**Hand-over after the visit to the strawberry growers' research group**

They need a small driverless cart that straddles one strawberry bed, waits by a picker, takes full trays and brings them to the field's edge. Pickers now walk a large part of the day. They'll order two machines a year for field trials. It's a middle-priced product: cost counts, but a lost harvest day costs more.

**Field**
- Furrows are 1270 mm apart, centre to centre.
- A crop 600 mm high above the furrow floor and 900 mm wide must pass beneath untouched along the row.
- Soil is soft, with slopes up to 5 degrees. The headland is 3.5 m deep.
- Expect dust, rain and sprinklers, at 0 to 45 °C.

**Load and work**
- Two trays, each 560 x 420 x 100 mm and 4.5 kg when full, set in by hand. A tray's rim should sit no higher than 900 mm.
- Walking pace, 1.4 m/s, for four hours of stop-and-go work on one charge.
- It finds its own way. The picker sends it off with one simple action.
- Anyone beside it can stop it, and it stays stopped until somebody resets it on purpose.
- If power fails, it must stop within 1.5 m and stand on the slope.

**Handling**
- It travels on a trailer deck 1.8 m long and 1.7 m wide.
- Two people push it up the ramps, so 65 kg empty at most.
- A damaged wheel must come off in the field with hand tools.

**Our shop**
We're a small machine-building shop. For two machines a year there's no money for moulds or dies, and we have nobody who welds thin frames.

# The design

**What the field asks of the wheels**

I allow 58 kg for the empty cart; two full trays make it 67 kg. Soft soil resists with about 15 per cent of the weight: 67 x 9.81 x 0.15 x 0.33 m / 2 = 16.3 N m at each of two driven wheels. A 5 degree slope adds 67 x 9.81 x sin 5° x 0.33 / 2 = 9.5 N m. Both can last a whole row, so 25.8 N m must be a continuous rating.

**Getting over 600 mm of crop**

With 400 mm wheels, the frame would need long legs above them, and small wheels sink. A 26 inch bicycle wheel is 660 mm tall, so a beam lying straight over it already clears the crop. It's also cheap and can be repaired anywhere.

Each side is therefore a module: an 80 x 40 x 2.5 mm tube with its underside at 676 mm, a steered wheel in front and a driven one 900 mm behind. In both modules, wheels, steering and drives are copies, not mirror images, so each gear housing and rear leg is made four times a year from one drawing. The price is that the right gear housing points inward, to 504 mm from the centre line. The crop's edge is at 450 mm.

**Trays sunk between the rails**

A flat frame of 30 x 30 x 2 mm tube joins the modules. Trays standing on top would need lips to hold them. I sink them 54 mm into two bays instead, on bent straps, so the rails hold them sideways and the rim sits at 800 mm. Batteries and electronics could ride behind the trays, but they would load the frame at mid-span. They go into two boxes on the beams, over the rear wheels.

**Keeping the modules upright**

A side force of 100 N at a wheel twists the module about the frame with roughly 70 N m. The 8 mm track plates alone are weak here: beside its window, the front one has 48 mm of width, or I = 48 x 8³ / 12 = 2050 mm⁴. Under each plate stands a knee, 12 x 40 mm on edge. Even through its 20 mm eyes it has 12 x (40³ - 20³) / 12 = 56,000 mm⁴, 27 times as much. I estimate 5 mm of splay at the ground for 100 N, still to be tested.

There are no springs. The tyres and the frame's twist keep four wheels down, which saves weight and joints but leaves wheel contact on rough ground to a trial.

**Turning on the headland**

Fixed wheels with skid steering lose. At a friction of 0.6 and with even wheel loads, turning takes 4 x 99 N x 0.45 m = 178 N m, while the drives at 30 N m give 2 x 91 N x 0.635 m = 116 N m.

So the front wheels steer 40 degrees each way, each with its own linear actuator. They can then take different angles, and no link crosses the trays. The actuator pushes 400 N on a 72 mm lever: 29 N m straight ahead, 21 N m at full lock. On level ground a front tyre carries 160 N at most, as the boxes load the rear; scrubbing at a friction of 0.6 on a 50 mm arm takes 5 N m. The lead screw locks itself. Software limits come first, then the actuator's end switches, then hardened pins at 47 degrees.

The steerer runs in a sealed bicycle headset. The head is only 65 mm high, so 100 N sideways at the ground puts about 100 x 700 / 61.5 = 1.1 kN on the upper bearing. That's the price of a low front end; the bearing's rating isn't known yet and must be had from its maker before release.

**Drives that fit in a furrow**

The crops leave 370 mm between them, or 185 mm each side of the wheel. A gear motor with brake and encoder is 233 mm long behind its flange. In line with the axle it would reach at least 48 + 233 = 281 mm, into the next bed. A chain would fit, but runs open in sand. I turn the motor forward and use a bevel pair of 36 and 18 teeth in a greased, sealed housing. Over its cover screws, the unit ends 131 mm from the wheel's plane.

The planetary gearhead gives 41.8 to 1, and the whole drive 83.5 to 1. A 200 W motor with 0.48 N m then yields 0.48 x 83.5 x 0.76 = 30 N m at 1.6 m/s, with 40 N m for some seconds. The gearhead sees 15.6 N m of its rated 17. The pinion has its own bearing, which spares the gearhead's shaft much of the bending.

The axle is 420 stainless steel, held by a double-row bearing in the housing and a 6003 in the other leg.

**Stopping without power**

Each drive motor has a spring-applied brake of 0.4 N m, or 33 N m at the wheel: over three times what the slope asks. Together they brake with 200 N. Down 5 degrees, 57 N of that is lost, so 1.6² / (2 x 143 / 67) = 0.6 m, before delay, rotor inertia and skidding. A hand lever on each brake releases it for pushing.

The emergency stop breaks both the plus and the return of the coils. All four motors lose power, the brakes close, and only the reset button restores them. A single stop station would be 1.3 m from the other beam, and someone on that side would have to walk round to it. So each module carries one, on the same bracket over its beam. Their contacts are in series, so either station breaks both lines.

**Energy, guidance and cables**

Two 12.8 V, 24 Ah batteries in series hold 614 Wh. At an estimated 144 W average, that's 4.3 hours. At full rated torque the motors take 2 x 10.7 A x 25.6 V = 550 W, which would empty them in little over an hour, so the figure holds for stop-and-go work only.

Two satellite antennas 723 mm apart give position and heading even at a standstill. But nothing on the cart notices a picker kneeling in its way: that need is missed. Before release it must get sensors toward both ends that stop it before it touches anyone, tried with a dummy and among overhanging leaves. Their reach, their places and the speed they allow have to be worked out from the whole stopping distance, delay included; the model doesn't have them. The send-back button hangs under the front rail.

The beams' cables run back under the boxes through plywood eyes and rise through floor glands behind drip loops. The antennas' and the button's follow the rails and enter by a gland in the right box's wall. The cable between the stop stations lies on the side rails and along the front rail's face, clear of the trays. None crosses a battery. The batteries' bay is open at the front; a bulkhead and a foam baffle shut it off from the electronics, and the poles wear boots.

**Made without moulds or welding**

- Beams and rails are sawn 6063 tube, drilled in jigs. Bolts through hollow tube run in sleeves, or end in an antenna post's foot, so they can't crush it.
- Track plates and legs are laser-cut 6061; bent brackets are 5052.
- Head, crown, neck and gear housing are milled 6061. Hubs are turned.
- Box panels are 6 mm plywood, laser-cut with tabs, varnished except at the joints, and then glued.
- Only the sensor hoods and the lids' grip pockets are printed.

Bought parts include gear motors, bevel gears, actuators, headsets, rims, tyres, spokes, batteries and most electronics.

**Assembly and a flat tyre**

Necks and leg blocks slide into the beams; plates, knees and rails follow. The knees' screws are tightened last, once the rail bolts have pulled the knees against their plates. Then come heads, forks, front wheels, drives with the rear wheels, boxes and cables.

For a rear puncture, the bearing cap, end screw, idler leg and one circlip come off. The gear housing stays shut, and two dowels bring the leg back into line. A front wheel is held by one through axle.

**Check against the brief**

- Furrow spacing 1270 mm: met.
- Crop 600 x 900 mm: met in height along the row. In width it's met only while the cart keeps within 504 - 450 = 54 mm of its line, which the guidance has yet to prove in a trial. The lowest point over it is the button's flange at 671 mm. At full lock a front tyre swings in to about 415 mm from the centre line, so full lock is for the headland.
- Two trays, rim under 900 mm: met, 800 mm.
- 1.4 m/s: met by calculation, 1.6 m/s.
- Soft soil with 5 degrees: met by calculation, at 86 per cent of the rating. The soil figure needs a test.
- Power-loss stop within 1.5 m: to be tested. Holding on the slope: met by calculation.
- Stop by anyone beside it: met, with a station on each side. Deliberate reset and one-press send-off: met. Finding its way: to be tested. Stopping for somebody in its way: missed.
- Headland 3.5 m: to be tested. The outer front axle's end turns on a radius of 2.58 m; with 0.33 m for the rear tyres to clear the bed, that makes 2.9 m for the way out of a row. The front wheels must be straight before they enter the next one, which takes 0.9 m more in a single sweep, or 3.8 m, so the cart has to shunt. A path for that within 3.5 m must be worked out first.
- Four hours: 4.3 h estimated without the sensors that must still be added, to be tested with them running. They may draw 614 / 4 - 144 = 9.5 W, but only from new, warm batteries. At 0 °C and with age these give less, so their size has to be worked out again together with the sensors.
- Trailer deck: met, 1560 x 1496 mm with the wheels straight.
- 65 kg: met by my sum of the pieces, about 58 kg; it must be weighed.
- Dust, rain, 0 to 45 °C: to be tested, above all at the open battery bay.
- Wheel change with hand tools: met.
- Cost: not costed.

design.py (build123d, millimetres) builds the pieces and their assembly, and ends with product, the parts list, where each made piece names the folder of its shop programs. Its other words: bodies: what moves as one, the first standing still; joins: how the copies of a body hold; joints: a tree, each at 0 in the pose drawn; loops: pins that close a linkage; couples: gears, screws, belts and cables; rolls: how it runs on the floor; cables: drawn only; order: each copy with the way it comes from, and how far; show: about six seconds of the product at work; along: threaded on before the wire is fixed; carries: the load of its use; yearly: how many are made in a year; spec: the ratings, loads, sizes and flows of such a product; drives: what moves each axis; tools: tool points with their payload. Part 1 of 5:

FILE: design.py
"""Strawberry tray carrier: two like side modules on bicycle wheels, and a tray frame that spans the bed.

The steered wheels are the front (-y); left and right are as seen from there. Within a side module
x counts from the wheels' plane, y from the front axle and z from the furrow's floor.
"""
from collections import namedtuple
from math import acos, atan2, cos, degrees, hypot, radians, sin, sqrt, tan

from build123d import *


# ---- Chassis
TRACK, WHEELBASE, WHEEL_R = 1270, 900, 330
BEAM_W, BEAM_H, BEAM_WALL, BEAM_TOP = 80, 40, 2.5, 716
BEAM_FRONT, BEAM_REAR = 68, 1195
BEAM_MID = BEAM_TOP - BEAM_H / 2
TUBE_R = 2  # outer corners of the tubes
LEAD_IN = 0.5  # chamfer on seats and spigots
PLATE, STRIP, SHEET = 8, 4, 3  # thicknesses of aluminium: plates, brackets, covers
STRIP_R = 5  # inner radius of the brackets' bends
DECK = BEAM_TOP + PLATE  # rails and boxes stand on this level
PLUG_W = BEAM_W - 2 * BEAM_WALL - 0.4  # of what slides into a beam; it is milled to leave this play in the tube as delivered
PLUG_TOP = BEAM_H / 2 - BEAM_WALL
PLUG_BOTTOM = -PLUG_TOP + 0.4
PLUG_EDGE = 1  # a chamfer that leads in and clears the tube's inner corners
DOWEL_D, DOWEL_PRESS, DOWEL_SLIP, DOWEL_L, DOWEL_AIR = 6, 5.98, 6.02, 16, 1  # ISO 8734: pressed into the block, and a slip fit in what is screwed to it
SLEEVE_D, SLEEVE_WALL, SLEEVE_HOLE = 10, 1.5, 10.2  # round each bolt that passes through a tube: it drops through one wall and stands on the other
BEAM_BOLT_X = 24  # two rows of screws along a beam

# ---- Tray frame
RAIL, RAIL_WALL = 30, 2
RAIL_MID, RAIL_TOP = DECK + RAIL / 2, DECK + RAIL
SIDE_RAIL_X = 505
FRONT_RAIL_Y, MIDDLE_RAIL_Y, REAR_RAIL_Y = 63, 880, 1030
BAY = SIDE_RAIL_X - RAIL  # clear width for a tray
RAIL_START = FRONT_RAIL_Y + RAIL / 2
END_BOLT_X, MIDDLE_BOLT_X = (SIDE_RAIL_X, 440), (475, 440)
FRONT_BOLT_Y, REAR_BOLT_Y = (100, 155), (MIDDLE_RAIL_Y, 990)  # in the side rails
KNEE_T, KNEE_ROOT, KNEE_RIM, KNEE_R = 12, 24, 12, 20  # the webs under the track plates: thickness, straight root, metal beside a bolt, and bends
KNEE_CRANK = 25  # from the rail toward the beam's middle, which keeps the front ones clear of the forks
KNEE_Y = (FRONT_RAIL_Y + KNEE_CRANK, REAR_RAIL_Y - KNEE_CRANK)
KNEE_SCREW_Z, KNEE_PLAY_D = 9, 7.5  # their screws cross the beam in wide holes, so that a knee can settle against its plate
TEE_BOLT_X, TEE_STEM, TEE_W = 22, 47, 70
POST_Y = (FRONT_RAIL_Y + TEE_STEM, MIDDLE_RAIL_Y - TEE_STEM)
POST_D, POST_H = 22, 170
POST_FOOT_D, POST_FOOT_L = 14, RAIL - RAIL_WALL - 0.1  # reaches through the rail, so that its bolt can't crush the tube
STUD_D, STUD_PITCH, STUD_L = 15.875, 2.309, 18  # 5/8-11 UNC, the surveyors' antenna thread
HANGER_Y, HANGER_W, HANGER_H = (220, 540), 25, 54
TRAY_W, TRAY_L, TRAY_H, TRAY_WALL = 420, 560, 100, 4
TRAY_FRONT, TRAY_FLOOR = 100, 700
STOP_LEG, STOP_L, STOP_BOLT = 50, 30, 25  # the angles behind the trays
STOP_Y = TRAY_FRONT + TRAY_L + TRAY_FRONT - RAIL_START  # as much room behind a tray as ahead of it
BUTTON_X, BUTTON_Z, BUTTON_HOLE, BUTTON_FACE = 52, 690, 22.2, 41

# ---- Steering
HEAD_W, HEAD_D, HEAD_H, HEAD_R, HEAD_BOTTOM = 80, 70, 65, 4, 698
HEAD_TOP = HEAD_BOTTOM + HEAD_H
CUP_D, CUP_TIGHT, CUP_L, CUP_FLANGE, CUP_RIM = 44, 0.09, 12, 50, 3  # headset ZS44
HEADSET = (30.15, 41, 6.5)  # bore, outside and width of its bearings
HEADSET_PROUD, HEADSET_CONE = 1.5, 1.5  # how far they stand out of the head, and the 45 degree seat in their bore
RACE_BORE, RACE_TIGHT, RACE_D, RACE_H = 30, 0.08, 40.4, 2  # the crown race, whose height counts to the bearing's face
ROD_RELIEF = (6, 30, 16)  # width, length and depth of the step in the head's corner that the actuator's rod swings over
STEERER_D = 28.6  # 1 1/8 inch
NECK_TOP, NECK_L, NECK_LEAD = 740, 92, 2
NOSE_BACK, NOSE_GAP, NOSE_ROOT_R, NOSE_UNDER_R = 60, 2, 6, 4  # the neck's nose: its back, its room over the crown, and the radii above and below its throat
NECK_SCREW_X, NECK_SCREW_Z, NECK_BOLT_Y = 29, (707, 730), (78, 145)
NECK_WINDOW = (32, 54, 9)  # width, length, corner
FORK_GAP = 100  # between the legs, as for a bicycle's front hub
CROWN_D, CROWN_TOP, CROWN_T, CROWN_H, CROWN_EAR, CROWN_R = 50, 688, 18, 46, 16, 12
FORK_TOP_W, FORK_END_R = 44, 16
FORK_SCREW_Y, FORK_SCREW_DOWN = 12, (9, 37)
FLANGE_D, FLANGE_T, FLANGE_SCREW, PILOT_D, PILOT_L = 56, 6, 15.5, 20, 8  # foot of the steerer
LEVER_BOTTOM, LEVER_T, LEVER_R, LEVER_W, LEVER_HUB_R = 769, 16, 72, 20, 21
EAR_L, EAR_W, SLIT, PINCH_X, PINCH_SINK = 27, 32, 3, 20, 5  # the lever's clamp
LEVER_TOP = LEVER_BOTTOM + LEVER_T
STEERER_L = LEVER_TOP - 1.5 - CROWN_TOP
CAP_D, CAP_T, CAP_EDGE, CAP_THREAD, CAP_STUD, CAP_PINS = 36, 5, 0.8, 10, 14, 12
MAGNET_D, MAGNET_H = 6, 3  # magnetised across its diameter
STEER, STEER_STOP = 40, 47  # degrees each way: working range, and hardened pins; the actuator's end switches open between them
STOP_PIN_D, STOP_PIN_L, STOP_PIN_DEEP, STOP_PIN_R = 6, 30, 18, 29
SKEW = 14  # the actuator lies aslant on the beam
LEVER_ANGLE = 180 - SKEW
HOOD_H, HOOD_WALL, HOOD_ROOF, HOOD_POST = 33, 2.4, 4, 11
HOOD_SCREWS = [(33, 28), (33, -28)]
SENSOR_D, SENSOR_SCREW, SENSOR_FLANGE = 22, 24, 2.5
BRACKET_W, BRACKET_FRONT, BRACKET_REAR, BRACKET_SLOT_END, BRACKET_EAR = 30, 10, 45, 14, 9.5
BRACKET_SCREWS = (13, 36)  # behind the pin
BACKING_W, BACKING_L = 72, 70  # the plate under the bracket, inside the beam

# ---- Steering actuator, as sold
STROKE, RETRACTED, EYE_D, EYE_T, PIN_D = 100, 300, 20, 19.6, 8
ACTUATOR_L = RETRACTED + STROKE / 2
ACTUATOR_Z = LEVER_BOTTOM - EYE_D / 2
ROD_D, TUBE_D, SCREW_D, SCREW_LEAD = 18, 32, 10, 2
CASE_FROM, CASE_TO, CASE_W, SPUR_FROM, SPUR_W = 14, 44, 46, 19, 8
SPUR_MODULE, SPUR_TEETH = 0.8, (45, 19, 12)  # screw, idler, motor
IDLER_X = -SPUR_MODULE * (SPUR_TEETH[0] + SPUR_TEETH[1]) / 2
CAN_X = IDLER_X - SPUR_MODULE * (SPUR_TEETH[1] + SPUR_TEETH[2]) / 2
CAN_D, CAN_L = 42, 70

# ---- Wheels: tyre 47-559, 32 spokes crossing three
SPOKES, CROSS, SPOKE_D, ELBOW_R = 32, 3, 2, 2
BEAD_R, RIM_EDGE_R, RIM_WELL_R, RIM_INNER_R, RIM_W, RIM_GAP = 279.5, 285.5, 277, 263.5, 23, 20
NIPPLE_R, NIPPLE_SIDE, NIPPLE_D, NIPPLE_HEAD, NIPPLE_L = 266.3, 1.5, 4, 6, 11
TYRE_W, CASING, INNER_TUBE, TAPE = 47, 3, 1, 0.8
VALVE_D, VALVE_L = 8, 35
HUB_FLANGE_D, HUB_FLANGE_IN, HUB_FLANGE_OUT, SPOKE_CIRCLE, SPOKE_HOLE = 66, 25.5, 28.5, 58, 2.6
HUB_BARREL_D, HUB_BOSS_D = 34, 38
FRONT_HUB_L, FRONT_HUB_BORE, REAR_HUB_L = 76, 24, 60
HUB_BEARING = (12, 28, 8)  # 6001-2RS
SPACER_D, SPACER_BORE = 16, 12.2
INNER_SPACER_L = FRONT_HUB_L - 2 * HUB_BEARING[2] + 0.2
OUTER_SPACER_L = (FORK_GAP - INNER_SPACER_L) / 2 - HUB_BEARING[2]

# ---- Rear legs and drives
LEG_TOP_W, LEG_W, LEG_SHOULDER, LEG_WAIST = 100, 60, 60, 140  # shoulder and waist count down from the top
LEG_RELIEF = 1.5  # between a leg's top and the track plate, so that only the dowels set its height
LEG_H = BEAM_TOP - LEG_RELIEF - WHEEL_R
LEG_SCREW_Y, LEG_SCREW_Z = 35, 9
LEG_DOWEL_Y, LEG_DOWEL_L = 23, 20
LEG_FACE = BEAM_W / 2 + PLATE
BLOCK_FRONT, BLOCK_L, BLOCK_BOLT_Y = 853, 160, (885, 955)
BLOCK_WINDOW, BLOCK_BAY, BLOCK_END, BLOCK_R = (32, 136, 9), (62, 32, 9), 16, 3  # its window, which widens behind the legs
SPIGOT_D = 46  # the gear housing's pilot
AXLE_BEARING, GEAR_BEARING = (17, 35, 10), (17, 35, 14)  # 6003-2RS in the idler leg, 3003-2RS beside the bevel wheel
AXLE_D, SEAL_W = 20, 7
GEAR_BEARING_X, IDLER_BEARING_X = -56, 42
APEX_X = -88  # the motor's axis meets the axle here
HOUSING_W, HOUSING_H, HOUSING_NOSE, HOUSING_R, HOUSING_SCREW = 94, 75, 58, 10, 37
CAVITY_W, CAVITY_R, CAVITY_FLOOR, SPIGOT_L, SHOULDER_D = 82, 33, 14, 15, 31
CORD_D, GROOVE_W, GROOVE_DEEP, GROOVE_OUT = 2, 2.5, 1.55, 3  # the cover's O-ring, and how far outside the cavity it lies
LEG_CAP_D, LEG_CAP_CIRCLE, LEG_CAP_H, LEG_CAP_WALL = 64, 48, 22, 2.5
BEVEL_MODULE, BEVEL_FACE, WHEEL_TEETH, PINION_TEETH = 2, 12, 36, 18
WHEEL_NOSE, WHEEL_FRONT, WHEEL_WEB, WHEEL_BACK, PINION_FRONT = -2, 12, 23.5, 29, 26  # from the apex; the wheel's hub runs on inside its teeth, to take a long key
WHEEL_HUB = 28
SHIMS, SHIM_T = 3, 1  # behind the bevel wheel; thinner or thicker ones set the mesh
TAKE_UP = 1  # the axle ends this far inside what its end washers clamp, and the wheel's key as far again
AXLE_FROM, AXLE_TO = APEX_X + WHEEL_NOSE + TAKE_UP, IDLER_BEARING_X + AXLE_BEARING[2] - TAKE_UP
END_WASHER_D = 22
PINION_BEARING, PINION_FLOAT, PINION_WAY = (25, 42, 9), 0.3, 40  # 6905-2RS on the pinion's hub, its end play each way, and the bore that the teeth pass
PINION_WASHER = (4.3, 16, 1.2)
# DIN 6885 keys: width, length, depth in the shaft, depth in the hub
HUB_KEY, WHEEL_KEY, PINION_KEY, LEVER_KEY = (6, 32, 3.5, 2.8), (5, 28, 3, 2.3), (4, 20, 2.5, 1.8), (6, 14, 3.5, 2.8)
WHEEL_KEY_X = AXLE_FROM + TAKE_UP + WHEEL_KEY[1] / 2
# DIN 471 and 472 circlips: groove's diameter, thickness, groove's width, ring's width
HUB_CLIP, BORE_CLIP = (19, 1.2, 1.3, 2.6), (37, 1.5, 1.6, 3.4)

# ---- Gear motor, as sold
GEARHEAD_D, GEARHEAD_L, GEARHEAD_FLANGE, GEARHEAD_SCREW, GEARHEAD_PILOT, GEARHEAD_PILOT_H = 62, 70, 70, 29, 50, 4
SHAFT_D, SHAFT_L, SHAFT_BEARING, SHAFT_THREAD_L = 12, 30, (15, 32, 9), 14
PLANET_MODULE, SUN_TEETH, PLANET_TEETH, RING_TEETH, PLANET_PIN = 0.75, 13, 29, 71, 6
PLANET_R = PLANET_MODULE * (SUN_TEETH + PLANET_TEETH) / 2
STAGE_Z, STAGE_W, STAGE_RATIO = (-50.5, -64.5), (20, 8), 1 + RING_TEETH / SUN_TEETH  # output stage, input stage
MOTOR_D, MOTOR_L, ENCODER_L, ROTOR_SHAFT, ROTOR_BEARING = 63, 110, 28, 8, (8, 22, 7)
MOTOR_END = -GEARHEAD_L - MOTOR_L
BRAKE_D, BRAKE_L, BRAKE_PLATE, BRAKE_DISC = 46, 25, 2.5, (6, 33, 4)  # under the encoder's cap: springs close it, and current opens it
RELEASE_D, RELEASE_L, RELEASE_Z = 6, 24, MOTOR_END - 12  # its hand lever, for pushing the robot
PINION_BACK = HOUSING_NOSE - GEARHEAD_PILOT_H - PINION_FLOAT  # from the apex
PINION_WEB = PINION_BACK - PINION_BEARING[2]

# ---- Boxes
BOX_W, BOX_L, BOX_H, BOX_FRONT, PLY = 190, 560, 180, 640, 6
BOX_REAR, BOX_MID = BOX_FRONT + BOX_L, BOX_FRONT + BOX_L / 2
LID_GASKET, LID_GAP = 3, 2  # the foam as cut, and as the lid squeezes it
RIB_H, RIB_END, RIB_TAPER, RIB_PLAY = 34, 12, 110, 1.5  # under the lid
RIB_KEY_H, RIB_KEY_L = 42, 40  # a lobe that lands on the bulkhead if the lid is turned round
SEAL_WASHER = (4.3, 12, 1.5)
WALL_H = BOX_H - PLY - LID_GAP
FLOOR_TOP = DECK + PLY
TAB, TAB_PLAY = 30, 0.15
SIDE_TABS, END_TABS, CORNER_TABS = (-230, -115, 0, 115, 230), (-40, 40), (45, 125)
WINDOW_W, WINDOW_FROM, WINDOW_TO = 146, 18, 96
HAND_W, HAND_L, HAND_Y = 120, 45, 805
VENT_D, VENT_Y, VENT_Z, FAN, FAN_T, FAN_SCREW = 56, 1085, 792, 60, 15, 25
FILTER_T, GRILLE_T, FILTER_SEAT = 10, 1.5, 3  # the filter outside the wall, and the floor under its sunk screws
LOUVRE_T, LOUVRE_WALL, SLATS, SLAT_PITCH = 6, 1.5, 8, 7  # the filter's cover
BARB, BARB_L, BARB_Z = 0.6, 20, 3  # its two catches
GRIP_WALL, GRIP_LAP, GRIP_FRONT, GRIP_BACK = 3, 2, 20, 12  # the pocket under the hand hole: its walls, how far they stand back, and its depths
BULKHEAD_Y, BULKHEAD_H, BULKHEAD_TAB = 862, 132, 70
BAFFLE_T, AIR_SLOT = 12, (70, 10)  # foam between bulkhead and lid, and the way out for the fan's air
DRAIN_D, DRAINS = 5, [(-30, 1065), (-30, 1125)]  # in the electronics' floor, over the beam, which keeps the tyre's spray off
CLEAT_W, CLEAT_H, INSERT_X, INSERT_PILOT, DRIVER_HOLE = 24, 18, 70, 6.3, 12
LID_CLEAT_Y = (BOX_FRONT + PLY + CLEAT_W / 2, BOX_REAR - PLY - CLEAT_W / 2)
BOX_BOLT_Y, PACKER_L = (LID_CLEAT_Y[0], 1155), 28  # the front ones lie under the cleat's driver holes
FLOOR_CLEAT_Y = (BULKHEAD_Y + PLY + CLEAT_W / 2 + 1, 1092)
MOUNT_W, MOUNT_FRONT, MOUNT_REAR = 166, 871, 1114
MOUNT_TOP = FLOOR_TOP + CLEAT_H + SHEET
BATTERY, BATTERY_FRONT, PAD = (166, 175, 125), 680, 3
BATTERY_TOP = FLOOR_TOP + PAD + BATTERY[2]
POLE_X, POLE_Y, POLE_H, FUSE_H = 50, 830, 4, 10
STRAP_W, STRAP_T = 25, 1.2
LOOP_W, LOOP_H = 20, 22  # the battery's lifting loop
GLAND_X, GLAND_Y = 68, (1122, 1149, 1179)  # in the floor of each box, behind its electronics
AERIAL_GLAND = (900, 776)  # y and z in the right box's inner wall
SWITCH_AT, SOCKET_AT, RESET_AT = (-40, 832), (15, 832), (-40, 780)  # x and z in the left box's back
CONVERTER_X, CONVERTER_Z, CONVERTER_SCREW = 42, 832, 31
RADIO_AT, WHIP_L, WHIP_LEAN = (-48, 663), 85, 25
RADIO_LEAD = (RADIO_AT[0] - 4, RADIO_AT[1] + 8)  # where its lead leaves through the floor
# Units on the mounting plates: place, and holes about it
CONTACTOR_AT, CONTACTOR_HOLES = (-45, 922), [(-26, 0), (26, 0)]
CONTROLLER_AT, CONTROLLER_HOLES = (34, 932), [(x, y) for x in (-40, 40) for y in (-22, 22)]
COMPUTER_AT, COMPUTER_HOLES = (13, 942), [(x, y) for x in (-62, 62) for y in (-38, 38)]
RECEIVER_AT, RECEIVER_HOLES = [(-40, 1022), (40, 1022)], [(-34, 0), (34, 0)]
IMU_AT, IMU_HOLES = (-45, 1090), [(0, -17), (0, 17)]
BUFFER_H, STANDOFF_H, BOARD_T, BOARD_MARGIN, BOARD_SPAN = 10, 8, 1.6, 4, 100
POWER_BOARD, POWER_BOARD_AT = (156, 80), (0, 1009)
STEERING_BOARD, STEERING_BOARD_AT = (86, 60), (15, 1082)
# Connectors on the boards, from the board's middle
POWER_PLUGS = {"feed": (-38, -32), "coils": (-14.75, -32), "stop": (16, -32), "watchdog": (55, -32),
               "left steering": (-63, 32), "right steering": (-51, 32), "computer": (-36, 32), "fan": (-20, 32), "panel": (22, 32)}
STEERING_PLUGS = {"supply": (-26, 22), "motor": (-26, -22), "bus": (38, -5.5), "sensor": (20, -23)}

# ---- Emergency stop
PORTAL_Y, PORTAL_W, PORTAL_TOP, PORTAL_SHELF, PORTAL_LINTEL = 470, 156, 872, 80, 28
PORTAL_FOOT, PORTAL_BOLT, PORTAL_BOLT_Z = 36, 24, 9
PORTAL_RIB = 20  # depth of the flanges that make its legs channels
STATION, STATION_BASE, STATION_H, STATION_WALL, STATION_Y = 68, 27, 53, 2.5, 44
STATION_SCREWS = [(x, y) for x in (-20, 20) for y in (-24, 24)]

# ---- Antennas and cables
ANTENNA_D, ANTENNA_H, ANTENNA_PLUG = 152, 58, 32
THIN, THICK = 5, 10
TIE_W, TIE_T = 4.8, 1.2
BEAM_LANES = (-25, -19.5)  # actuator's cable, sensor's cable
HARNESS_AT, EYE_HOLE = -78, 20  # the cables run back under each box, level with the beam's middle, through eyes of this size
EYE_Y, EYE_RIM, EYE_TAB = (730, 908), 6, 10  # the cable hangers

# ---- ISO metric screws, by diameter
PITCH = {3: 0.5, 4: 0.7, 5: 0.8, 6: 1, 8: 1.25, 10: 1.5}
CLEAR = {3: 3.4, 4: 4.5, 5: 5.5, 6: 6.6, 8: 9}
CAP_HEAD = {3: (5.5, 2.5), 4: (7, 3), 5: (8.5, 4), 6: (10, 5), 8: (13, 6)}  # ISO 4762: head, key
BUTTON_HEAD = {3: (5.7, 1.65, 2), 4: (7.6, 2.2, 2.5), 5: (9.5, 2.75, 3), 6: (10.5, 3.3, 4)}  # ISO 7380: head, height, key
LOCK_NUT = {4: (7, 3.2, 5), 6: (10, 5.2, 7), 10: (16, 8.4, 11.4)}  # flats, hexagon, height
WASHER = {6: (6.4, 12, 1.6), 10: (10.5, 20, 2), 12: (13, 24, 2.5)}  # ISO 7089
WASHER_T = WASHER[6][2]
LOCK_WASHER = {3: (3.2, 6, 0.4), 6: (6.4, 11, 0.7), 8: (8.4, 15, 0.8)}  # DIN 6798 under short screws, pressed flat

UP, DOWN, LEFT, RIGHT, FORE, AFT = (0, 0, 1), (0, 0, -1), (-1, 0, 0), (1, 0, 0), (0, -1, 0), (0, 1, 0)
ON_FLOOR, HANGING = (Align.CENTER, Align.CENTER, Align.MIN), (Align.CENTER, Align.CENTER, Align.MAX)
BOTH = (-1, 1)


# ================================================================ Modelling aids

def polar(r, angle):
    return r * cos(radians(angle)), r * sin(radians(angle))


def at(x, y, z, up=UP, along=None):
    """A place whose z axis is up and whose x axis is along."""
    return Plane((x, y, z), x_dir=along or (AFT if abs(up[0]) > 0.9 else RIGHT), z_dir=up).location


def outline(*corners):
    """A sketch through corners (x, y), or (x, y, radius) where they are rounded."""
    with BuildSketch() as flat:
        Polygon(*[c[:2] for c in corners], align=None)
        for x, y, r in [c for c in corners if len(c) > 2]:
            fillet(flat.vertices().sort_by_distance((x, y, 0))[0], r)
    return flat.sketch


def turned(profile):
    """A solid of revolution about z, from corners (radius, z)."""
    with BuildPart() as body:
        revolve(Plane.XZ * outline(*profile), Axis.Z)
    return body.part


def ring(bore, outside, length):
    with BuildPart() as body:
        Cylinder(outside / 2, length, align=ON_FLOOR)
        Hole(bore / 2)
    return body.part


# A set of like holes: where they start, which way they go, diameter, depth, and "plain", "tapped", "tapped through" or "reamed".
Holes = namedtuple("Holes", "spots along d depth kind", defaults=["plain"])


def drill(sets):
    """Cuts sets of holes in the piece that is being built. Under a blind thread the core hole goes on for three pitches."""
    for holes in sets:
        with Locations(*[Plane(spot, z_dir=holes.along).location for spot in holes.spots]):
            Cylinder(holes.d / 2, holes.depth, align=ON_FLOOR, mode=Mode.SUBTRACT)
            if holes.kind == "tapped":
                Cylinder((holes.d - PITCH[holes.d]) / 2, holes.depth + 3 * PITCH[holes.d], align=ON_FLOOR, mode=Mode.SUBTRACT)


def square(half):
    return [(x * half, y * half) for x in BOTH for y in BOTH]


def on_level(spots, z):
    return [(x, y, z) for x, y in spots]


def keyway(bore, key, length, z=0):
    """Cuts a hub's keyway toward +x."""
    with Locations((0, 0, z)):
        Box(bore / 2 + key[3], key[0], length, align=(Align.MIN, Align.CENTER, Align.MIN), mode=Mode.SUBTRACT)


def key_seat(shaft, key, z, run_out=0):
    """Cuts a shaft's key seat on its +x side, about z; run_out carries it on past the shaft's end."""
    with BuildSketch(Plane.YZ.offset(shaft / 2 - key[2])) as seat:
        with Locations((0, z + run_out / 2)):
            SlotOverall(key[1] + abs(run_out), key[0], rotation=90)
    extrude(seat.sketch, amount=key[0], dir=RIGHT, mode=Mode.SUBTRACT)


def flank(module, teeth, r, backlash):
    """Half the angle that an involute tooth of 20 degrees takes up at radius r."""
    involute = lambda a: degrees(tan(a) - a)
    pitch_r = module * teeth / 2
    base_r = pitch_r * cos(radians(20))
    return 90 / teeth - degrees(backlash / 2 / pitch_r) + involute(radians(20)) - involute(acos(min(base_r / r, 1)))


def gear_outline(module, teeth, tip=0.85, root=1.25, backlash=0.08):
    """A spur gear's section, with a tooth on +x."""
    radii = [module * (teeth / 2 + h) for h in (-root, 0, tip)]
    half = [flank(module, teeth, r, backlash) for r in radii]
    edges = []
    for k in range(teeth):
        rise, fall = ([polar(r, 360 * k / teeth + s * h) for r, h in zip(radii, half)] for s in BOTH)
        edges += [Edge.make_three_point_arc(*rise), Edge.make_line(rise[2], fall[2]), Edge.make_three_point_arc(*fall[::-1]),
                  Edge.make_line(fall[0], polar(radii[0], 360 * (k + 1) / teeth - half[0]))]
    return Face(Wire(edges))


# ================================================================ Tray frame

def tube(width, height, wall, start, end, holes):
    """A length of rectangular tube along y."""
    with BuildPart() as piece:
        with BuildSketch(Plane.XZ.offset(-start)):
            RectangleRounded(width, height, TUBE_R)
            Rectangle(width - 2 * wall, height - 2 * wall, mode=Mode.SUBTRACT)
        extrude(amount=end - start, dir=AFT)
        drill(holes)
    return piece.part


def sleeved(spots, along, size, wall):
    """The holes for bolts through a tube, and for their sleeves in its near wall."""
    return [Holes(spots, along, CLEAR[6], size), Holes(spots, along, SLEEVE_HOLE, wall)]


def on_rail(places):
    return [(0, y, RAIL / 2) for y in places]


def upright_holes(places):
    return sleeved(on_rail(places), DOWN, RAIL, RAIL_WALL)


def mirrored(values):
    return [s * v for s in BOTH for v in values]


CROSS_BOLT_Y = (*HANGER_Y, STOP_Y + STOP_BOLT)
CROSS_HOLES = sleeved([(RAIL / 2, y, 0) for y in CROSS_BOLT_Y], LEFT, RAIL, RAIL_WALL)
# Each rail: where it starts and ends, and its holes
FRONT_RAIL = (-SIDE_RAIL_X - RAIL / 2, SIDE_RAIL_X + RAIL / 2, upright_holes(mirrored((*END_BOLT_X, TEE_BOLT_X))))
REAR_RAIL = (*FRONT_RAIL[:2], upright_holes(mirrored(END_BOLT_X)))
MIDDLE_RAIL = (-SIDE_RAIL_X + RAIL / 2, SIDE_RAIL_X - RAIL / 2, upright_holes(mirrored((*MIDDLE_BOLT_X, TEE_BOLT_X))))
SIDE_RAIL = (RAIL_START, REAR_RAIL_Y - RAIL / 2, upright_holes(FRONT_BOLT_Y + REAR_BOLT_Y) + CROSS_HOLES)
CENTRE_RAIL = (RAIL_START, MIDDLE_RAIL_Y - RAIL / 2, [Holes(on_rail(POST_Y), DOWN, CLEAR[8], RAIL), Holes(on_rail(POST_Y), DOWN, POST_FOOT_D + 0.5, RAIL_WALL), *CROSS_HOLES])
RAIL_SLEEVE_L, BEAM_SLEEVE_L, CROSS_SLEEVE_L = RAIL - RAIL_WALL, BEAM_H - BEAM_WALL, BEAM_W - BEAM_WALL


def make_front_rail():
    return tube(RAIL, RAIL, RAIL_WALL, *FRONT_RAIL)


def make_rear_rail():
    return tube(RAIL, RAIL, RAIL_WALL, *REAR_RAIL)


def make_middle_rail():
    return tube(RAIL, RAIL, RAIL_WALL, *MIDDLE_RAIL)


def make_side_rail():
    return tube(RAIL, RAIL, RAIL_WALL, *SIDE_RAIL)


def make_centre_rail():
    return tube(RAIL, RAIL, RAIL_WALL, *CENTRE_RAIL)


def make_rail_sleeve():
    return ring(SLEEVE_D - 2 * SLEEVE_WALL, SLEEVE_D, RAIL_SLEEVE_L)


CENTRE_SLEEVE_HOLES = [Holes([(0, 0, RAIL_SLEEVE_L)], DOWN, 6, RAIL_SLEEVE_L, "tapped through")]


def make_centre_sleeve():
    """Takes a button head from each side, so that no nut stands in a tray's way."""
    with BuildPart() as piece:
        Cylinder(SLEEVE_D / 2, RAIL_SLEEVE_L, align=ON_FLOOR)
        drill(CENTRE_SLEEVE_HOLES)
    return piece.part


def make_beam_sleeve():
    return ring(SLEEVE_D - 2 * SLEEVE_WALL, SLEEVE_D, BEAM_SLEEVE_L)


def make_cross_sleeve():
    return ring(SLEEVE_D - 2 * SLEEVE_WALL, SLEEVE_D, CROSS_SLEEVE_L)


def plate(shape, thickness, holes=()):
    """A flat piece that stands on z = 0."""
    with BuildPart() as piece:
        extrude(shape, amount=thickness, dir=UP)
        drill(holes)
    return piece.part


def inboard(x):
    """From the robot's centre line to the left module's x."""
    return TRACK / 2 - x


NECK_BOLTS = [(s * BEAM_BOLT_X, y) for s in BOTH for y in NECK_BOLT_Y]
BLOCK_BOLTS = [(s * BEAM_BOLT_X, y) for s in BOTH for y in BLOCK_BOLT_Y]
FRONT_CORNER = [(x, FRONT_RAIL_Y) for x in END_BOLT_X] + [(SIDE_RAIL_X, y) for y in FRONT_BOLT_Y]
REAR_CORNER = [(x, REAR_RAIL_Y) for x in END_BOLT_X] + [(x, MIDDLE_RAIL_Y) for x in MIDDLE_BOLT_X] + [(SIDE_RAIL_X, y) for y in REAR_BOLT_Y]
FRONT_PLATE_HOLES = [Holes(on_level(NECK_BOLTS + [(inboard(x), y) for x, y in FRONT_CORNER], PLATE), DOWN, CLEAR[6], PLATE)]
REAR_PLATE_HOLES = [Holes(on_level(BLOCK_BOLTS + [(inboard(x), y) for x, y in REAR_CORNER], PLATE), DOWN, CLEAR[6], PLATE)]
PLATE_TIP, PLATE_RAIL = inboard(END_BOLT_X[1]) + RAIL / 2, inboard(SIDE_RAIL_X)


def front_plate_shape():
    front, rear, rail, window = BEAM_FRONT, FRONT_BOLT_Y[1] + 12, FRONT_RAIL_Y - RAIL / 2, KNEE_Y[0] + KNEE_T
    with BuildSketch() as flat:
        add(outline((-BEAM_W / 2, front, 5), (PLATE_RAIL - 40, front, 10), (PLATE_RAIL - 20, rail, 10), (PLATE_TIP, rail, 5),
                    (PLATE_TIP, RAIL_START, 5), (PLATE_RAIL + RAIL / 2, RAIL_START, 30), (PLATE_RAIL + RAIL / 2, rear, 5), (-BEAM_W / 2, rear, 5)))
        add(outline((BEAM_W / 2 + 8, window, 10), (PLATE_RAIL - 18, window, 10), (PLATE_RAIL - 18, rear - 16, 10), (BEAM_W / 2 + 8, rear - 16, 10)), mode=Mode.SUBTRACT)
    return flat.sketch


def rear_plate_shape():
    front, rear, beam = BULKHEAD_Y, REAR_RAIL_Y + RAIL / 2, BLOCK_BOLT_Y[1] + 15
    with BuildSketch() as flat:
        add(outline((-BEAM_W / 2, front, 5), (PLATE_TIP, front, 5), (PLATE_TIP, MIDDLE_RAIL_Y + RAIL / 2, 10), (PLATE_RAIL + 20, MIDDLE_RAIL_Y + 55, 20),
                    (PLATE_RAIL + 20, REAR_RAIL_Y - 55, 20), (PLATE_TIP, rear - RAIL, 10), (PLATE_TIP, rear, 5), (PLATE_RAIL - 20, rear, 10),
                    (BEAM_W / 2, beam, 20), (-BEAM_W / 2, beam, 5)))
        add(outline((BEAM_W / 2 + 8, front + 32, 10), (PLATE_RAIL - 18, front + 32, 10), (PLATE_RAIL - 18, rear - 38, 10), (BEAM_W / 2 + 8, beam - 26, 10)), mode=Mode.SUBTRACT)
        with Locations((0, (front + beam) / 2)):
            SlotOverall(beam - front - 24, BEAM_BOLT_X, rotation=90, mode=Mode.SUBTRACT)
    return flat.sketch


def make_front_track_plate():
    """Ties a side module to the frame's front corner; turned over for the right side."""
    return plate(front_plate_shape(), PLATE, FRONT_PLATE_HOLES)


def make_rear_track_plate():
    return plate(rear_plate_shape(), PLATE, REAR_PLATE_HOLES)


# A knee's root lies on the beam's side at x = 0, with z = 0 at the beam's middle; it cranks toward -y.
KNEE_BOLTS = [inboard(x) - BEAM_W / 2 for x in END_BOLT_X]
KNEE_L = KNEE_BOLTS[1] + KNEE_RIM
KNEE_EYES = [-HARNESS_AT - BEAM_W / 2, *[sum(KNEE_BOLTS) / 2 + s * (EYE_HOLE / 2 + 3) for s in BOTH]]  # the first is the cables' way
KNEE_EYE_HOLES = Holes([(x, KNEE_T / 2, 0) for x in KNEE_EYES], FORE, EYE_HOLE, KNEE_CRANK + KNEE_T)
KNEE_EDGE_HOLES = [Holes([(x, -KNEE_CRANK, s * BEAM_H / 2) for x in KNEE_BOLTS], (0, 0, -s), 6, 13, "tapped") for s in BOTH]
KNEE_ROOT_HOLES = Holes([(0, 0, s * KNEE_SCREW_Z) for s in BOTH], RIGHT, 6, 20, "tapped")


def knee_shape():
    middle = [(0, 0), (KNEE_ROOT, 0, KNEE_R), (KNEE_BOLTS[0] - KNEE_RIM, -KNEE_CRANK, KNEE_R), (KNEE_L, -KNEE_CRANK, 3)]
    return outline(*[(x, y + s * KNEE_T / 2, *r) for s in BOTH for x, y, *r in middle[::-s]])


def make_track_knee():
    """Stands on edge under a track plate, from the beam's side to both bolts of a cross rail, and so keeps the module upright. It is tapped in both edges, and serves every corner."""
    with BuildPart() as piece:
        extrude(knee_shape(), amount=BEAM_H / 2, both=True)
        drill([KNEE_EYE_HOLES, *KNEE_EDGE_HOLES, KNEE_ROOT_HOLES])
    return piece.part


def tee_shape(front):
    """Under a cross rail, whose middle is y = 0, and the centre rail; the plate begins at y = front."""
    with BuildSketch() as flat:
        add(outline((-TEE_W / 2, front), (TEE_W / 2, front), (TEE_W / 2, RAIL / 2, 5), (RAIL / 2, TEE_STEM + RAIL / 2, 5),
                    (-RAIL / 2, TEE_STEM + RAIL / 2, 5), (-TEE_W / 2, RAIL / 2, 5)))
        with Locations((-TEE_BOLT_X, 0), (TEE_BOLT_X, 0)):
            Circle(CLEAR[6] / 2, mode=Mode.SUBTRACT)
        with Locations((0, TEE_STEM)):
            Circle(CLEAR[8] / 2, mode=Mode.SUBTRACT)
    return flat.sketch


def make_tee_plate():
    return plate(tee_shape(-RAIL / 2), STRIP)


def elbow(thickness, radius):
    """The section of a square bend about the origin, in the quarter -x, -y."""
    with BuildSketch() as flat:
        Circle(radius + thickness)
        Circle(radius, mode=Mode.SUBTRACT)
        Rectangle(2 * (radius + thickness), 2 * (radius + thickness), align=Align.MAX, mode=Mode.INTERSECT)
    return flat.sketch


BEND = STRIP_R + STRIP  # from a bend's start to the flange's outer face
BUTTON_BEND_Y = BUTTON_FACE - FRONT_RAIL_Y + BEND


def button_flange_shape():
    """The flange that hangs under the front rail; y counts down from the end of its bend."""
    hole, wing = DECK - BUTTON_Z - BEND, BUTTON_X + 19
    with BuildSketch() as flat:
        add(outline((-TEE_W / 2, 0), (TEE_W / 2, 0), (TEE_W / 2, hole - 19, 3), (wing, hole - 19, 6), (wing, hole + 19, 6), (BUTTON_X - 25, hole + 19, 6), (-TEE_W / 2, hole - 12, 6)))
        with Locations((BUTTON_X, hole)):
            Circle(BUTTON_HOLE / 2, mode=Mode.SUBTRACT)
    return flat.sketch


def make_button_plate():
    """The front tee plate with the send-back button's flange; it is built upside down, and its z = 0 lies on the rails."""
    with BuildPart() as piece:
        extrude(tee_shape(BUTTON_BEND_Y), amount=STRIP, dir=UP)
        extrude(Plane.YZ * Pos(BUTTON_BEND_Y, BEND) * elbow(STRIP, STRIP_R), amount=TEE_W / 2, both=True)
        extrude(at(0, BUTTON_BEND_Y - BEND, BEND, AFT, LEFT) * button_flange_shape(), amount=STRIP, dir=AFT)
    return piece.part


HANGER_BOLT_Z = RAIL_MID - TRAY_FLOOR + STRIP


def make_tray_hanger():
    x, t = BAY / 2, STRIP
    section = outline((-x, HANGER_H), (-x, 0, STRIP_R + t), (x, 0, STRIP_R + t), (x, HANGER_H), (x - t, HANGER_H), (x - t, t, STRIP_R), (t - x, t, STRIP_R), (t - x, HANGER_H))
    with BuildPart() as piece:
        extrude(Plane.XZ * section, amount=HANGER_W / 2, both=True)
        drill([Holes([(-x, 0, HANGER_BOLT_Z)], RIGHT, CLEAR[6], BAY)])
    return piece.part


STOP_HOLES = [Holes([(0, STOP_BOLT, 0)], RIGHT, CLEAR[6], STRIP)]


def make_tray_stop():
    with BuildPart() as piece:
        extrude(outline((0, 0), (STOP_LEG, 0), (STOP_LEG, STRIP), (STRIP, STRIP), (STRIP, STOP_LEG), (0, STOP_LEG)), amount=STOP_L / 2, both=True)
        drill(STOP_HOLES)
    return piece.part


POST_RELIEF = (12.6, 4)  # diameter and width behind the stud
POST_FOOT = [(POST_FOOT_D / 2 - LEAD_IN, -POST_FOOT_L), (POST_FOOT_D / 2, LEAD_IN - POST_FOOT_L), (POST_FOOT_D / 2, 0), (POST_D / 2 - LEAD_IN, 0)]
POST_HOLES = [Holes([(0, 0, -POST_FOOT_L)], UP, 8, 23, "tapped")]


def make_antenna_post():
    r, stud, relief, top = POST_D / 2, STUD_D / 2, POST_RELIEF[0] / 2, POST_H + STUD_L
    with BuildPart() as piece:
        add(turned([(0, -POST_FOOT_L), *POST_FOOT, (r, LEAD_IN), (r, POST_H), (relief, POST_H), (relief, POST_H + POST_RELIEF[1]), (stud, POST_H + POST_RELIEF[1]),
                    (stud, top - 1.5), (stud - 1.5, top), (0, top)]))
        drill(POST_HOLES)
    return piece.part


# ================================================================ Side beam and steering

LEVER_PIN = polar(LEVER_R, LEVER_ANGLE)
SLANT = polar(1, 90 - SKEW)  # from the lever's pin to the bracket's


def behind_lever(distance, aside=0):
    return LEVER_PIN[0] + distance * SLANT[0] + aside * SLANT[1], LEVER_PIN[1] + distance * SLANT[1] - aside * SLANT[0]


BRACKET_PIN = behind_lever(ACTUATOR_L)
BRACKET_BOLTS = [behind_lever(ACTUATOR_L + s) for s in BRACKET_SCREWS]
BOX_BOLTS = [(s * BEAM_BOLT_X, y) for s in BOTH for y in BOX_BOLT_Y]
LEG_SCREWS = [(WHEELBASE + a * LEG_SCREW_Y, b * LEG_SCREW_Z) for a in BOTH for b in BOTH]  # y, and z from the beam's middle
LEG_DOWELS = [(WHEELBASE + s * LEG_DOWEL_Y, 0) for s in BOTH]
PORTAL_BOLTS = [(PORTAL_Y + PORTAL_BOLT, s * PORTAL_BOLT_Z) for s in BOTH]
KNEE_SCREWS = [[(y, s * KNEE_SCREW_Z) for s in BOTH] for y in KNEE_Y]  # front, rear
BEAM_HOLES = [Holes(on_level(NECK_BOLTS + BLOCK_BOLTS + BRACKET_BOLTS, BEAM_H / 2), DOWN, CLEAR[6], BEAM_WALL),
              *sleeved(on_level(BOX_BOLTS, BEAM_H / 2), DOWN, BEAM_H, BEAM_WALL),
              Holes(on_level(BRACKET_BOLTS, -BEAM_H / 2), UP, 13, BEAM_WALL),  # for the key, and as drains
              Holes([(BEAM_W / 2, y, z) for y, z in LEG_SCREWS], LEFT, CLEAR[8], BEAM_WALL),
              Holes([(-BEAM_W / 2, y, z) for y, z in LEG_SCREWS], RIGHT, CLEAR[8], BEAM_WALL),
              Holes([(BEAM_W / 2, y, z) for y, z in PORTAL_BOLTS + LEG_DOWELS], LEFT, CLEAR[6], BEAM_WALL),
              Holes([(-BEAM_W / 2, y, z) for y, z in LEG_DOWELS], RIGHT, CLEAR[6], BEAM_WALL),
              Holes([(-BEAM_W / 2, y, z) for y, z in PORTAL_BOLTS], RIGHT, SLEEVE_HOLE, BEAM_WALL),
              *[Holes([(s * BEAM_W / 2, y, z) for pair in KNEE_SCREWS for y, z in pair], (-s, 0, 0), KNEE_PLAY_D, BEAM_WALL) for s in BOTH]]


def make_side_beam():
    return tube(BEAM_W, BEAM_H, BEAM_WALL, BEAM_FRONT, BEAM_REAR, BEAM_HOLES)


BACKING_AT = behind_lever(ACTUATOR_L + sum(BRACKET_SCREWS) / 2)[1]
BACKING_HOLES = [Holes([(x, y - BACKING_AT, PLATE) for x, y in BRACKET_BOLTS], DOWN, CLEAR[6], PLATE)]


def backing_shape():
    with BuildSketch() as flat:
        RectangleRounded(BACKING_W, BACKING_L, 4)
    return flat.sketch


def make_backing_plate():
    """Clamps the beam's top wall to the actuator's bracket, and takes the steering's thrust out to the side walls."""
    return plate(backing_shape(), PLATE, BACKING_HOLES)


DOWEL_DEEP = DOWEL_L / 2 + DOWEL_AIR
NECK_SCREWS = [(s * NECK_SCREW_X, z) for s in BOTH for z in NECK_SCREW_Z]
NECK_DOWELS = [(s * NECK_SCREW_X, sum(NECK_SCREW_Z) / 2) for s in BOTH]
NECK_HOLES = [Holes([(x, HEAD_D / 2, z - BEAM_MID) for x, z in NECK_SCREWS if z < BEAM_TOP], AFT, 8, 21, "tapped"),
              Holes([(x, HEAD_D / 2, z - BEAM_MID) for x, z in NECK_SCREWS if z > BEAM_TOP], AFT, 8, BEAM_FRONT - HEAD_D / 2, "tapped through"),
              Holes([(x, HEAD_D / 2, z - BEAM_MID) for x, z in NECK_DOWELS], AFT, DOWEL_PRESS, DOWEL_DEEP, "reamed"),
              Holes(on_level(NECK_BOLTS, PLUG_TOP), DOWN, 6, 17, "tapped")]
NECK_END, NOSE_BOTTOM = BEAM_FRONT + NECK_L, CROWN_TOP + NOSE_GAP - BEAM_MID
NECK_WINDOW_Y = NECK_END - PLATE - NECK_WINDOW[1] / 2
PLUG_RUN_OUT = (BEAM_FRONT - 1, BEAM_FRONT + 6)  # where the chamfers of the plug's top and underside end


def across_plug(spots):
    """The knee's screws pass right through a plug; their holes are drilled from both sides."""
    return [Holes([(s * PLUG_W / 2, y, z) for y, z in spots], (-s, 0, 0), KNEE_PLAY_D, PLUG_W / 2) for s in BOTH]


NECK_CROSS_HOLES = across_plug(KNEE_SCREWS[0])


def make_neck():
    """Plugs the beam's front end, up to its heel, and carries the head block; the fork's crown swings under its nose. The throat between nose and plug is 25 deep."""
    nose, high, heel, (top_end, under_end) = HEAD_D / 2, NECK_TOP - BEAM_MID, -BEAM_H / 2, PLUG_RUN_OUT
    side = outline((nose, NOSE_BOTTOM), (NOSE_BACK, NOSE_BOTTOM, NOSE_UNDER_R), (NOSE_BACK, heel), (BEAM_FRONT, heel), (BEAM_FRONT, PLUG_BOTTOM), (under_end, PLUG_BOTTOM),
                   (under_end, 0), (top_end, 0), (top_end, PLUG_TOP), (NOSE_BACK, PLUG_TOP, NOSE_ROOT_R), (NOSE_BACK, high), (nose, high))
    with BuildPart() as piece:
        with Locations((0, top_end, PLUG_BOTTOM)):
            Box(PLUG_W, NECK_END - top_end, PLUG_TOP - PLUG_BOTTOM, align=(Align.CENTER, Align.MIN, Align.MIN))
        chamfer(piece.edges().filter_by(Axis.Z).group_by(Axis.Y)[-1], NECK_LEAD)
        chamfer([edge for face in piece.faces().filter_by(Axis.Z) for edge in face.edges() if edge.center().Y > BEAM_FRONT], PLUG_EDGE)
        extrude(Plane.YZ * side, amount=PLUG_W / 2, both=True)
        with BuildSketch():
            with Locations((0, NECK_WINDOW_Y)):
                RectangleRounded(*NECK_WINDOW)
        extrude(amount=BEAM_H, both=True, mode=Mode.SUBTRACT)
        drill(NECK_HOLES + NECK_CROSS_HOLES)
    return piece.part


PIN_LEAD = 90 - degrees(acos((LEVER_W + STOP_PIN_D) / 2 / STOP_PIN_R))  # from the lever's middle to a pin that it touches
STOP_PINS = [polar(STOP_PIN_R, LEVER_ANGLE + s * (STEER_STOP + PIN_LEAD)) for s in BOTH]
HEAD_SINK = 8.5
HEAD_SCREW_SPOTS = [(x, -HEAD_D / 2, z - HEAD_BOTTOM) for x, z in NECK_SCREWS]
HEAD_TOP_HOLES = [Holes(on_level(HOOD_SCREWS, HEAD_H), DOWN, 4, 10, "tapped"), Holes(on_level(STOP_PINS, HEAD_H), DOWN, STOP_PIN_D + 0.1, STOP_PIN_DEEP)]
HEAD_FRONT_HOLES = [Holes(HEAD_SCREW_SPOTS, AFT, CLEAR[8], HEAD_D), Holes(HEAD_SCREW_SPOTS, AFT, 14, HEAD_SINK)]
HEAD_REAR_HOLES = [Holes([(x, HEAD_D / 2, z - HEAD_BOTTOM) for x, z in NECK_DOWELS], FORE, DOWEL_SLIP, DOWEL_DEEP, "reamed")]


def head_top_shape():
    x, y = HEAD_W / 2, HEAD_D / 2
    return outline((-x, -y, HEAD_R), (x, -y, HEAD_R), (x, y, HEAD_R), (ROD_RELIEF[0] - x, y, HEAD_R), (-x, y - ROD_RELIEF[1], HEAD_R))


def make_head_block():
    """One bore takes both cups of the headset."""
    with BuildPart() as piece:
        with BuildSketch():
            RectangleRounded(HEAD_W, HEAD_D, HEAD_R)
        extrude(amount=HEAD_H - ROD_RELIEF[2])
        extrude(head_top_shape(), amount=HEAD_H, dir=UP)
        Hole(CUP_D / 2)
        chamfer([e for e in piece.edges().filter_by(GeomType.CIRCLE) if e.radius > HEAD_R + 1], LEAD_IN)
        drill(HEAD_TOP_HOLES + HEAD_FRONT_HOLES + HEAD_REAR_HOLES)
    return piece.part


CROWN_SINK = 8
FORK_SCREWS = [(s * FORK_SCREW_Y, -down) for s in BOTH for down in FORK_SCREW_DOWN]  # y, and z from the crown's top
FORK_DOWELS = [(0, -down) for down in FORK_SCREW_DOWN]
CROWN_UNDER_HOLES = [Holes(on_level(square(FLANGE_SCREW), -CROWN_T), UP, CLEAR[6], CROWN_T), Holes(on_level(square(FLANGE_SCREW), -CROWN_T), UP, 11, CROWN_SINK)]
CROWN_END_HOLES = [holes for s, way in ((-1, RIGHT), (1, LEFT)) for holes in (
    Holes([(s * FORK_GAP / 2, y, z) for y, z in FORK_SCREWS if z > -CROWN_T], way, 6, 15, "tapped"),
    Holes([(s * FORK_GAP / 2, y, z) for y, z in FORK_SCREWS if z < -CROWN_T], way, 6, CROWN_EAR + 1, "tapped through"),
    Holes([(s * FORK_GAP / 2, y, z) for y, z in FORK_DOWELS], way, DOWEL_PRESS, DOWEL_DEEP, "reamed"))]


def crown_shape():
    x, ear = FORK_GAP / 2, FORK_GAP / 2 - CROWN_EAR
    return outline((-x, 0), (-x, -CROWN_H), (-ear, -CROWN_H, 2), (-ear, -CROWN_T, CROWN_R), (ear, -CROWN_T, CROWN_R), (ear, -CROWN_H, 2), (x, -CROWN_H), (x, 0))


def make_fork_crown():
    with BuildPart() as piece:
        extrude(Plane.XZ * crown_shape(), amount=CROWN_D / 2, both=True)
        Hole(PILOT_D / 2)
        chamfer(piece.edges().filter_by(GeomType.CIRCLE).group_by(Axis.Z)[-1], LEAD_IN)
        drill(CROWN_UNDER_HOLES + CROWN_END_HOLES)
    return piece.part


FORK_H = CROWN_TOP - WHEEL_R
FORK_LEG_HOLES = [Holes([(y, FORK_H + z, PLATE) for y, z in FORK_SCREWS], DOWN, CLEAR[6], PLATE),
                  Holes([(y, FORK_H + z, PLATE) for y, z in FORK_DOWELS], DOWN, DOWEL_SLIP, PLATE, "reamed"), Holes([(0, 0, PLATE)], DOWN, 12.1, PLATE)]


def fork_leg_shape():
    x, ear = FORK_TOP_W / 2, FORK_H - CROWN_H
    with BuildSketch() as flat:
        add(outline((-FORK_END_R, 0), (FORK_END_R, 0), (x, ear), (x, FORK_H, 4), (-x, FORK_H, 4), (-x, ear)))
        Circle(FORK_END_R)
    return flat.sketch


def make_fork_leg():
    return plate(fork_leg_shape(), PLATE, FORK_LEG_HOLES)

# The steerer's +x is the lever's direction; its foot stands on z = 0.
RACE_Z, RACE_SEAT_R = HEAD_BOTTOM - HEADSET_PROUD - RACE_H - CROWN_TOP, (RACE_BORE + RACE_TIGHT) / 2
STEERER_TOP = [(FLANGE_D / 2, FLANGE_T), (17, FLANGE_T), (17, RACE_Z), (RACE_SEAT_R, RACE_Z), (RACE_SEAT_R, RACE_Z + 5), (STEERER_D / 2 - 0.02, RACE_Z + 7),
               (STEERER_D / 2 - 0.02, STEERER_L - 0.8), (STEERER_D / 2 - 0.8, STEERER_L)]
STEERER_FOOT = [(PILOT_D / 2 - 0.8, -PILOT_L), (PILOT_D / 2 - 0.02, 0.8 - PILOT_L), (PILOT_D / 2 - 0.02, 0), (FLANGE_D / 2, 0)]
STEERER_FLANGE_HOLES = [Holes([(*polar(hypot(x, y), degrees(atan2(y, x)) - LEVER_ANGLE), 0) for x, y in square(FLANGE_SCREW)], UP, 6, FLANGE_T, "tapped through")]
STEERER_BORES = [Holes([(0, 0, STEERER_L)], DOWN, CAP_THREAD, 17, "tapped"), Holes([(0, 0, -PILOT_L)], UP, 14, 70)]
LEVER_KEY_Z = LEVER_BOTTOM - CROWN_TOP + LEVER_KEY[1] / 2  # the key ends under the steerer's end, and leaves the cap its travel


def make_steerer():
    with BuildPart() as piece:
        add(turned([(0, -PILOT_L), *STEERER_FOOT, *STEERER_TOP, (0, STEERER_L)]))
        key_seat(STEERER_D, LEVER_KEY, LEVER_KEY_Z, run_out=LEVER_KEY[0])
        drill(STEERER_FLANGE_HOLES + STEERER_BORES)
    return piece.part


CAP_RELIEF, CAP_LOCK_Y = (7.7, 3), 10
CAP_HOLES = [Holes([(s * CAP_PINS, 0, CAP_T) for s in BOTH], DOWN, 4, CAP_T), Holes([(0, 0, CAP_T)], DOWN, MAGNET_D + 0.1, MAGNET_H),
             Holes([(0, CAP_LOCK_Y, CAP_T)], DOWN, 4, CAP_T, "tapped through")]


def make_top_cap():
    """Preloads the headset through the lever, and holds the sensor's magnet. A pin spanner turns it; a set screw on the steerer's end locks it, and the sensor's zero with it."""
    r, stud, relief = CAP_D / 2, CAP_THREAD / 2, CAP_RELIEF[0] / 2
    with BuildPart() as piece:
        add(turned([(0, -CAP_STUD), (stud - 1, -CAP_STUD), (stud, 1 - CAP_STUD), (stud, -CAP_RELIEF[1]), (relief, -CAP_RELIEF[1]), (relief, 0), (r, 0), (r, CAP_T - CAP_EDGE),
                    (r - CAP_EDGE, CAP_T), (0, CAP_T)]))
        drill(CAP_HOLES)
    return piece.part


PIN_SINK = 5  # the pin's shoulder stands this deep in the lever, and takes the bending off its thread
LEVER_PIN_HOLES = [Holes([(LEVER_R, 0, LEVER_T)], DOWN, 6, LEVER_T, "tapped through"), Holes([(LEVER_R, 0, 0)], UP, PIN_D, PIN_SINK)]
PINCH_SPOT = (-PINCH_X, EAR_W / 2, LEVER_T / 2)
PINCH_HOLES = [Holes([PINCH_SPOT], FORE, 9.5, PINCH_SINK), Holes([PINCH_SPOT], FORE, CLEAR[5], EAR_W / 2),
               Holes([(-PINCH_X, -EAR_W / 2, LEVER_T / 2)], AFT, 5, (EAR_W - SLIT) / 2, "tapped through")]


def lever_shape():
    with BuildSketch() as flat:
        Circle(LEVER_HUB_R)
        with Locations((LEVER_R / 2, 0)):
            SlotCenterToCenter(LEVER_R, LEVER_W)
        Rectangle(EAR_L, EAR_W, align=(Align.MAX, Align.CENTER))
        fillet([v for v in flat.vertices() if abs(hypot(v.X, v.Y) - LEVER_HUB_R) < 0.01], 5)
        fillet(flat.vertices().group_by(Axis.X)[0], 2)
    return flat.sketch


def make_steering_lever():
    with BuildPart() as piece:
        extrude(lever_shape(), amount=LEVER_T, dir=UP)
        Hole(STEERER_D / 2)
        keyway(STEERER_D, LEVER_KEY, LEVER_T)
        Box(EAR_L, SLIT, LEVER_T, align=(Align.MAX, Align.CENTER, Align.MIN), mode=Mode.SUBTRACT)
        drill(LEVER_PIN_HOLES + PINCH_HOLES)
    return piece.part


def make_sensor_hood():
    """Covers the lever's hub and holds the angle sensor over the magnet; the lever swings in its open corner."""
    inside = HOOD_H - HOOD_ROOF
    with BuildPart() as piece:
        with BuildSketch():
            RectangleRounded(HEAD_W, HEAD_D, HEAD_R)
        extrude(amount=HOOD_H)
        chamfer(piece.edges().group_by(Axis.Z)[-1], 1)
        with BuildSketch():
            RectangleRounded(HEAD_W - 2 * HOOD_WALL, HEAD_D - 2 * HOOD_WALL, HEAD_R - HOOD_WALL)
        extrude(amount=inside, mode=Mode.SUBTRACT)
        extrude(outline((3, 0), (3, HEAD_D), (-HEAD_W, HEAD_D), (-HEAD_W, -HEAD_D), (-30, -HEAD_D), (-30, 0)), amount=inside - 4, dir=UP, mode=Mode.SUBTRACT)
        with Locations(*HOOD_SCREWS):
            Cylinder(HOOD_POST / 2, inside, align=ON_FLOOR)
        with Locations(*[(s * SENSOR_SCREW, 0, inside) for s in BOTH]):
            Cylinder(4, 5, align=HANGING)
        Hole(SENSOR_D / 2 + 0.2)
        drill([Holes(on_level(HOOD_SCREWS, HOOD_H), DOWN, CLEAR[4], HOOD_H), Holes([(s * SENSOR_SCREW, 0, HOOD_H) for s in BOTH], DOWN, 2.3, HOOD_ROOF + 5)])
    return piece.part


# The bracket's +x runs back from the pin; it stands on the beam.
SLOT_FROM = ACTUATOR_Z - EYE_D / 2 - BEAM_TOP
BRACKET_H = SLOT_FROM + EYE_D + BRACKET_EAR
BRACKET_TOP_HOLES = [Holes([(0, 0, BRACKET_H)], DOWN, PIN_D, BRACKET_EAR, "reamed"), Holes([(0, 0, SLOT_FROM)], DOWN, 6, 13, "tapped")]
BRACKET_FOOT_HOLES = [Holes([(s, 0, 0) for s in BRACKET_SCREWS], UP, 6, 16, "tapped")]


def bracket_shape():
    front, slot = -BRACKET_FRONT, SLOT_FROM + EYE_D
    return outline((front, 0), (BRACKET_REAR, 0), (BRACKET_REAR, SLOT_FROM - 8, 6), (BRACKET_SLOT_END + 14, BRACKET_H, 6), (front, BRACKET_H, 2), (front, slot),
                   (BRACKET_SLOT_END, slot, 4.5), (BRACKET_SLOT_END, SLOT_FROM, 4.5), (front, SLOT_FROM))


def make_actuator_bracket():
    with BuildPart() as piece:
        extrude(Plane.XZ * bracket_shape(), amount=BRACKET_W / 2, both=True)
        drill(BRACKET_TOP_HOLES + BRACKET_FOOT_HOLES)
    return piece.part


# ================================================================ Hubs

RIM_STEP = 360 / SPOKES
# Each spoke: angle at the rim, angle at the hub, which flange, and whether it leaves that flange's outer face
LACING = [(k * RIM_STEP, k * RIM_STEP + (-1) ** (k // 2) * 2 * CROSS * RIM_STEP, (-1) ** k, k // 2 % 2 == 0) for k in range(SPOKES)]
SPOKE_HOLES = [Holes([(*polar(SPOKE_CIRCLE / 2, hub), s * HUB_FLANGE_OUT) for _, hub, side, _ in LACING if side == s], (0, 0, -s), SPOKE_HOLE, HUB_FLANGE_OUT - HUB_FLANGE_IN) for s in BOTH]


def hub_half(length):
    """A hub's outside from its end to its barrel."""
    boss, flange = HUB_BOSS_D / 2, HUB_FLANGE_D / 2
    return [(boss - 0.5, length / 2), (boss, length / 2 - 0.5), (boss, HUB_FLANGE_OUT), (flange, HUB_FLANGE_OUT), (flange, HUB_FLANGE_IN), (HUB_BARREL_D / 2, HUB_FLANGE_IN)]


SEAT_R, SEAT_Z = HUB_BEARING[1] / 2 - 0.01, FRONT_HUB_L / 2 - HUB_BEARING[2]  # N7, as the outer rings turn
FRONT_HUB_INSIDE = [(FRONT_HUB_BORE / 2, SEAT_Z), (SEAT_R, SEAT_Z), (SEAT_R, FRONT_HUB_L / 2 - 0.5), (SEAT_R + 0.5, FRONT_HUB_L / 2)]
REAR_HUB_INSIDE = [(AXLE_D / 2, REAR_HUB_L / 2 - 0.4), (AXLE_D / 2 + 0.4, REAR_HUB_L / 2)]


def both_ends(half):
    return half + [(r, -z) for r, z in half[::-1]]
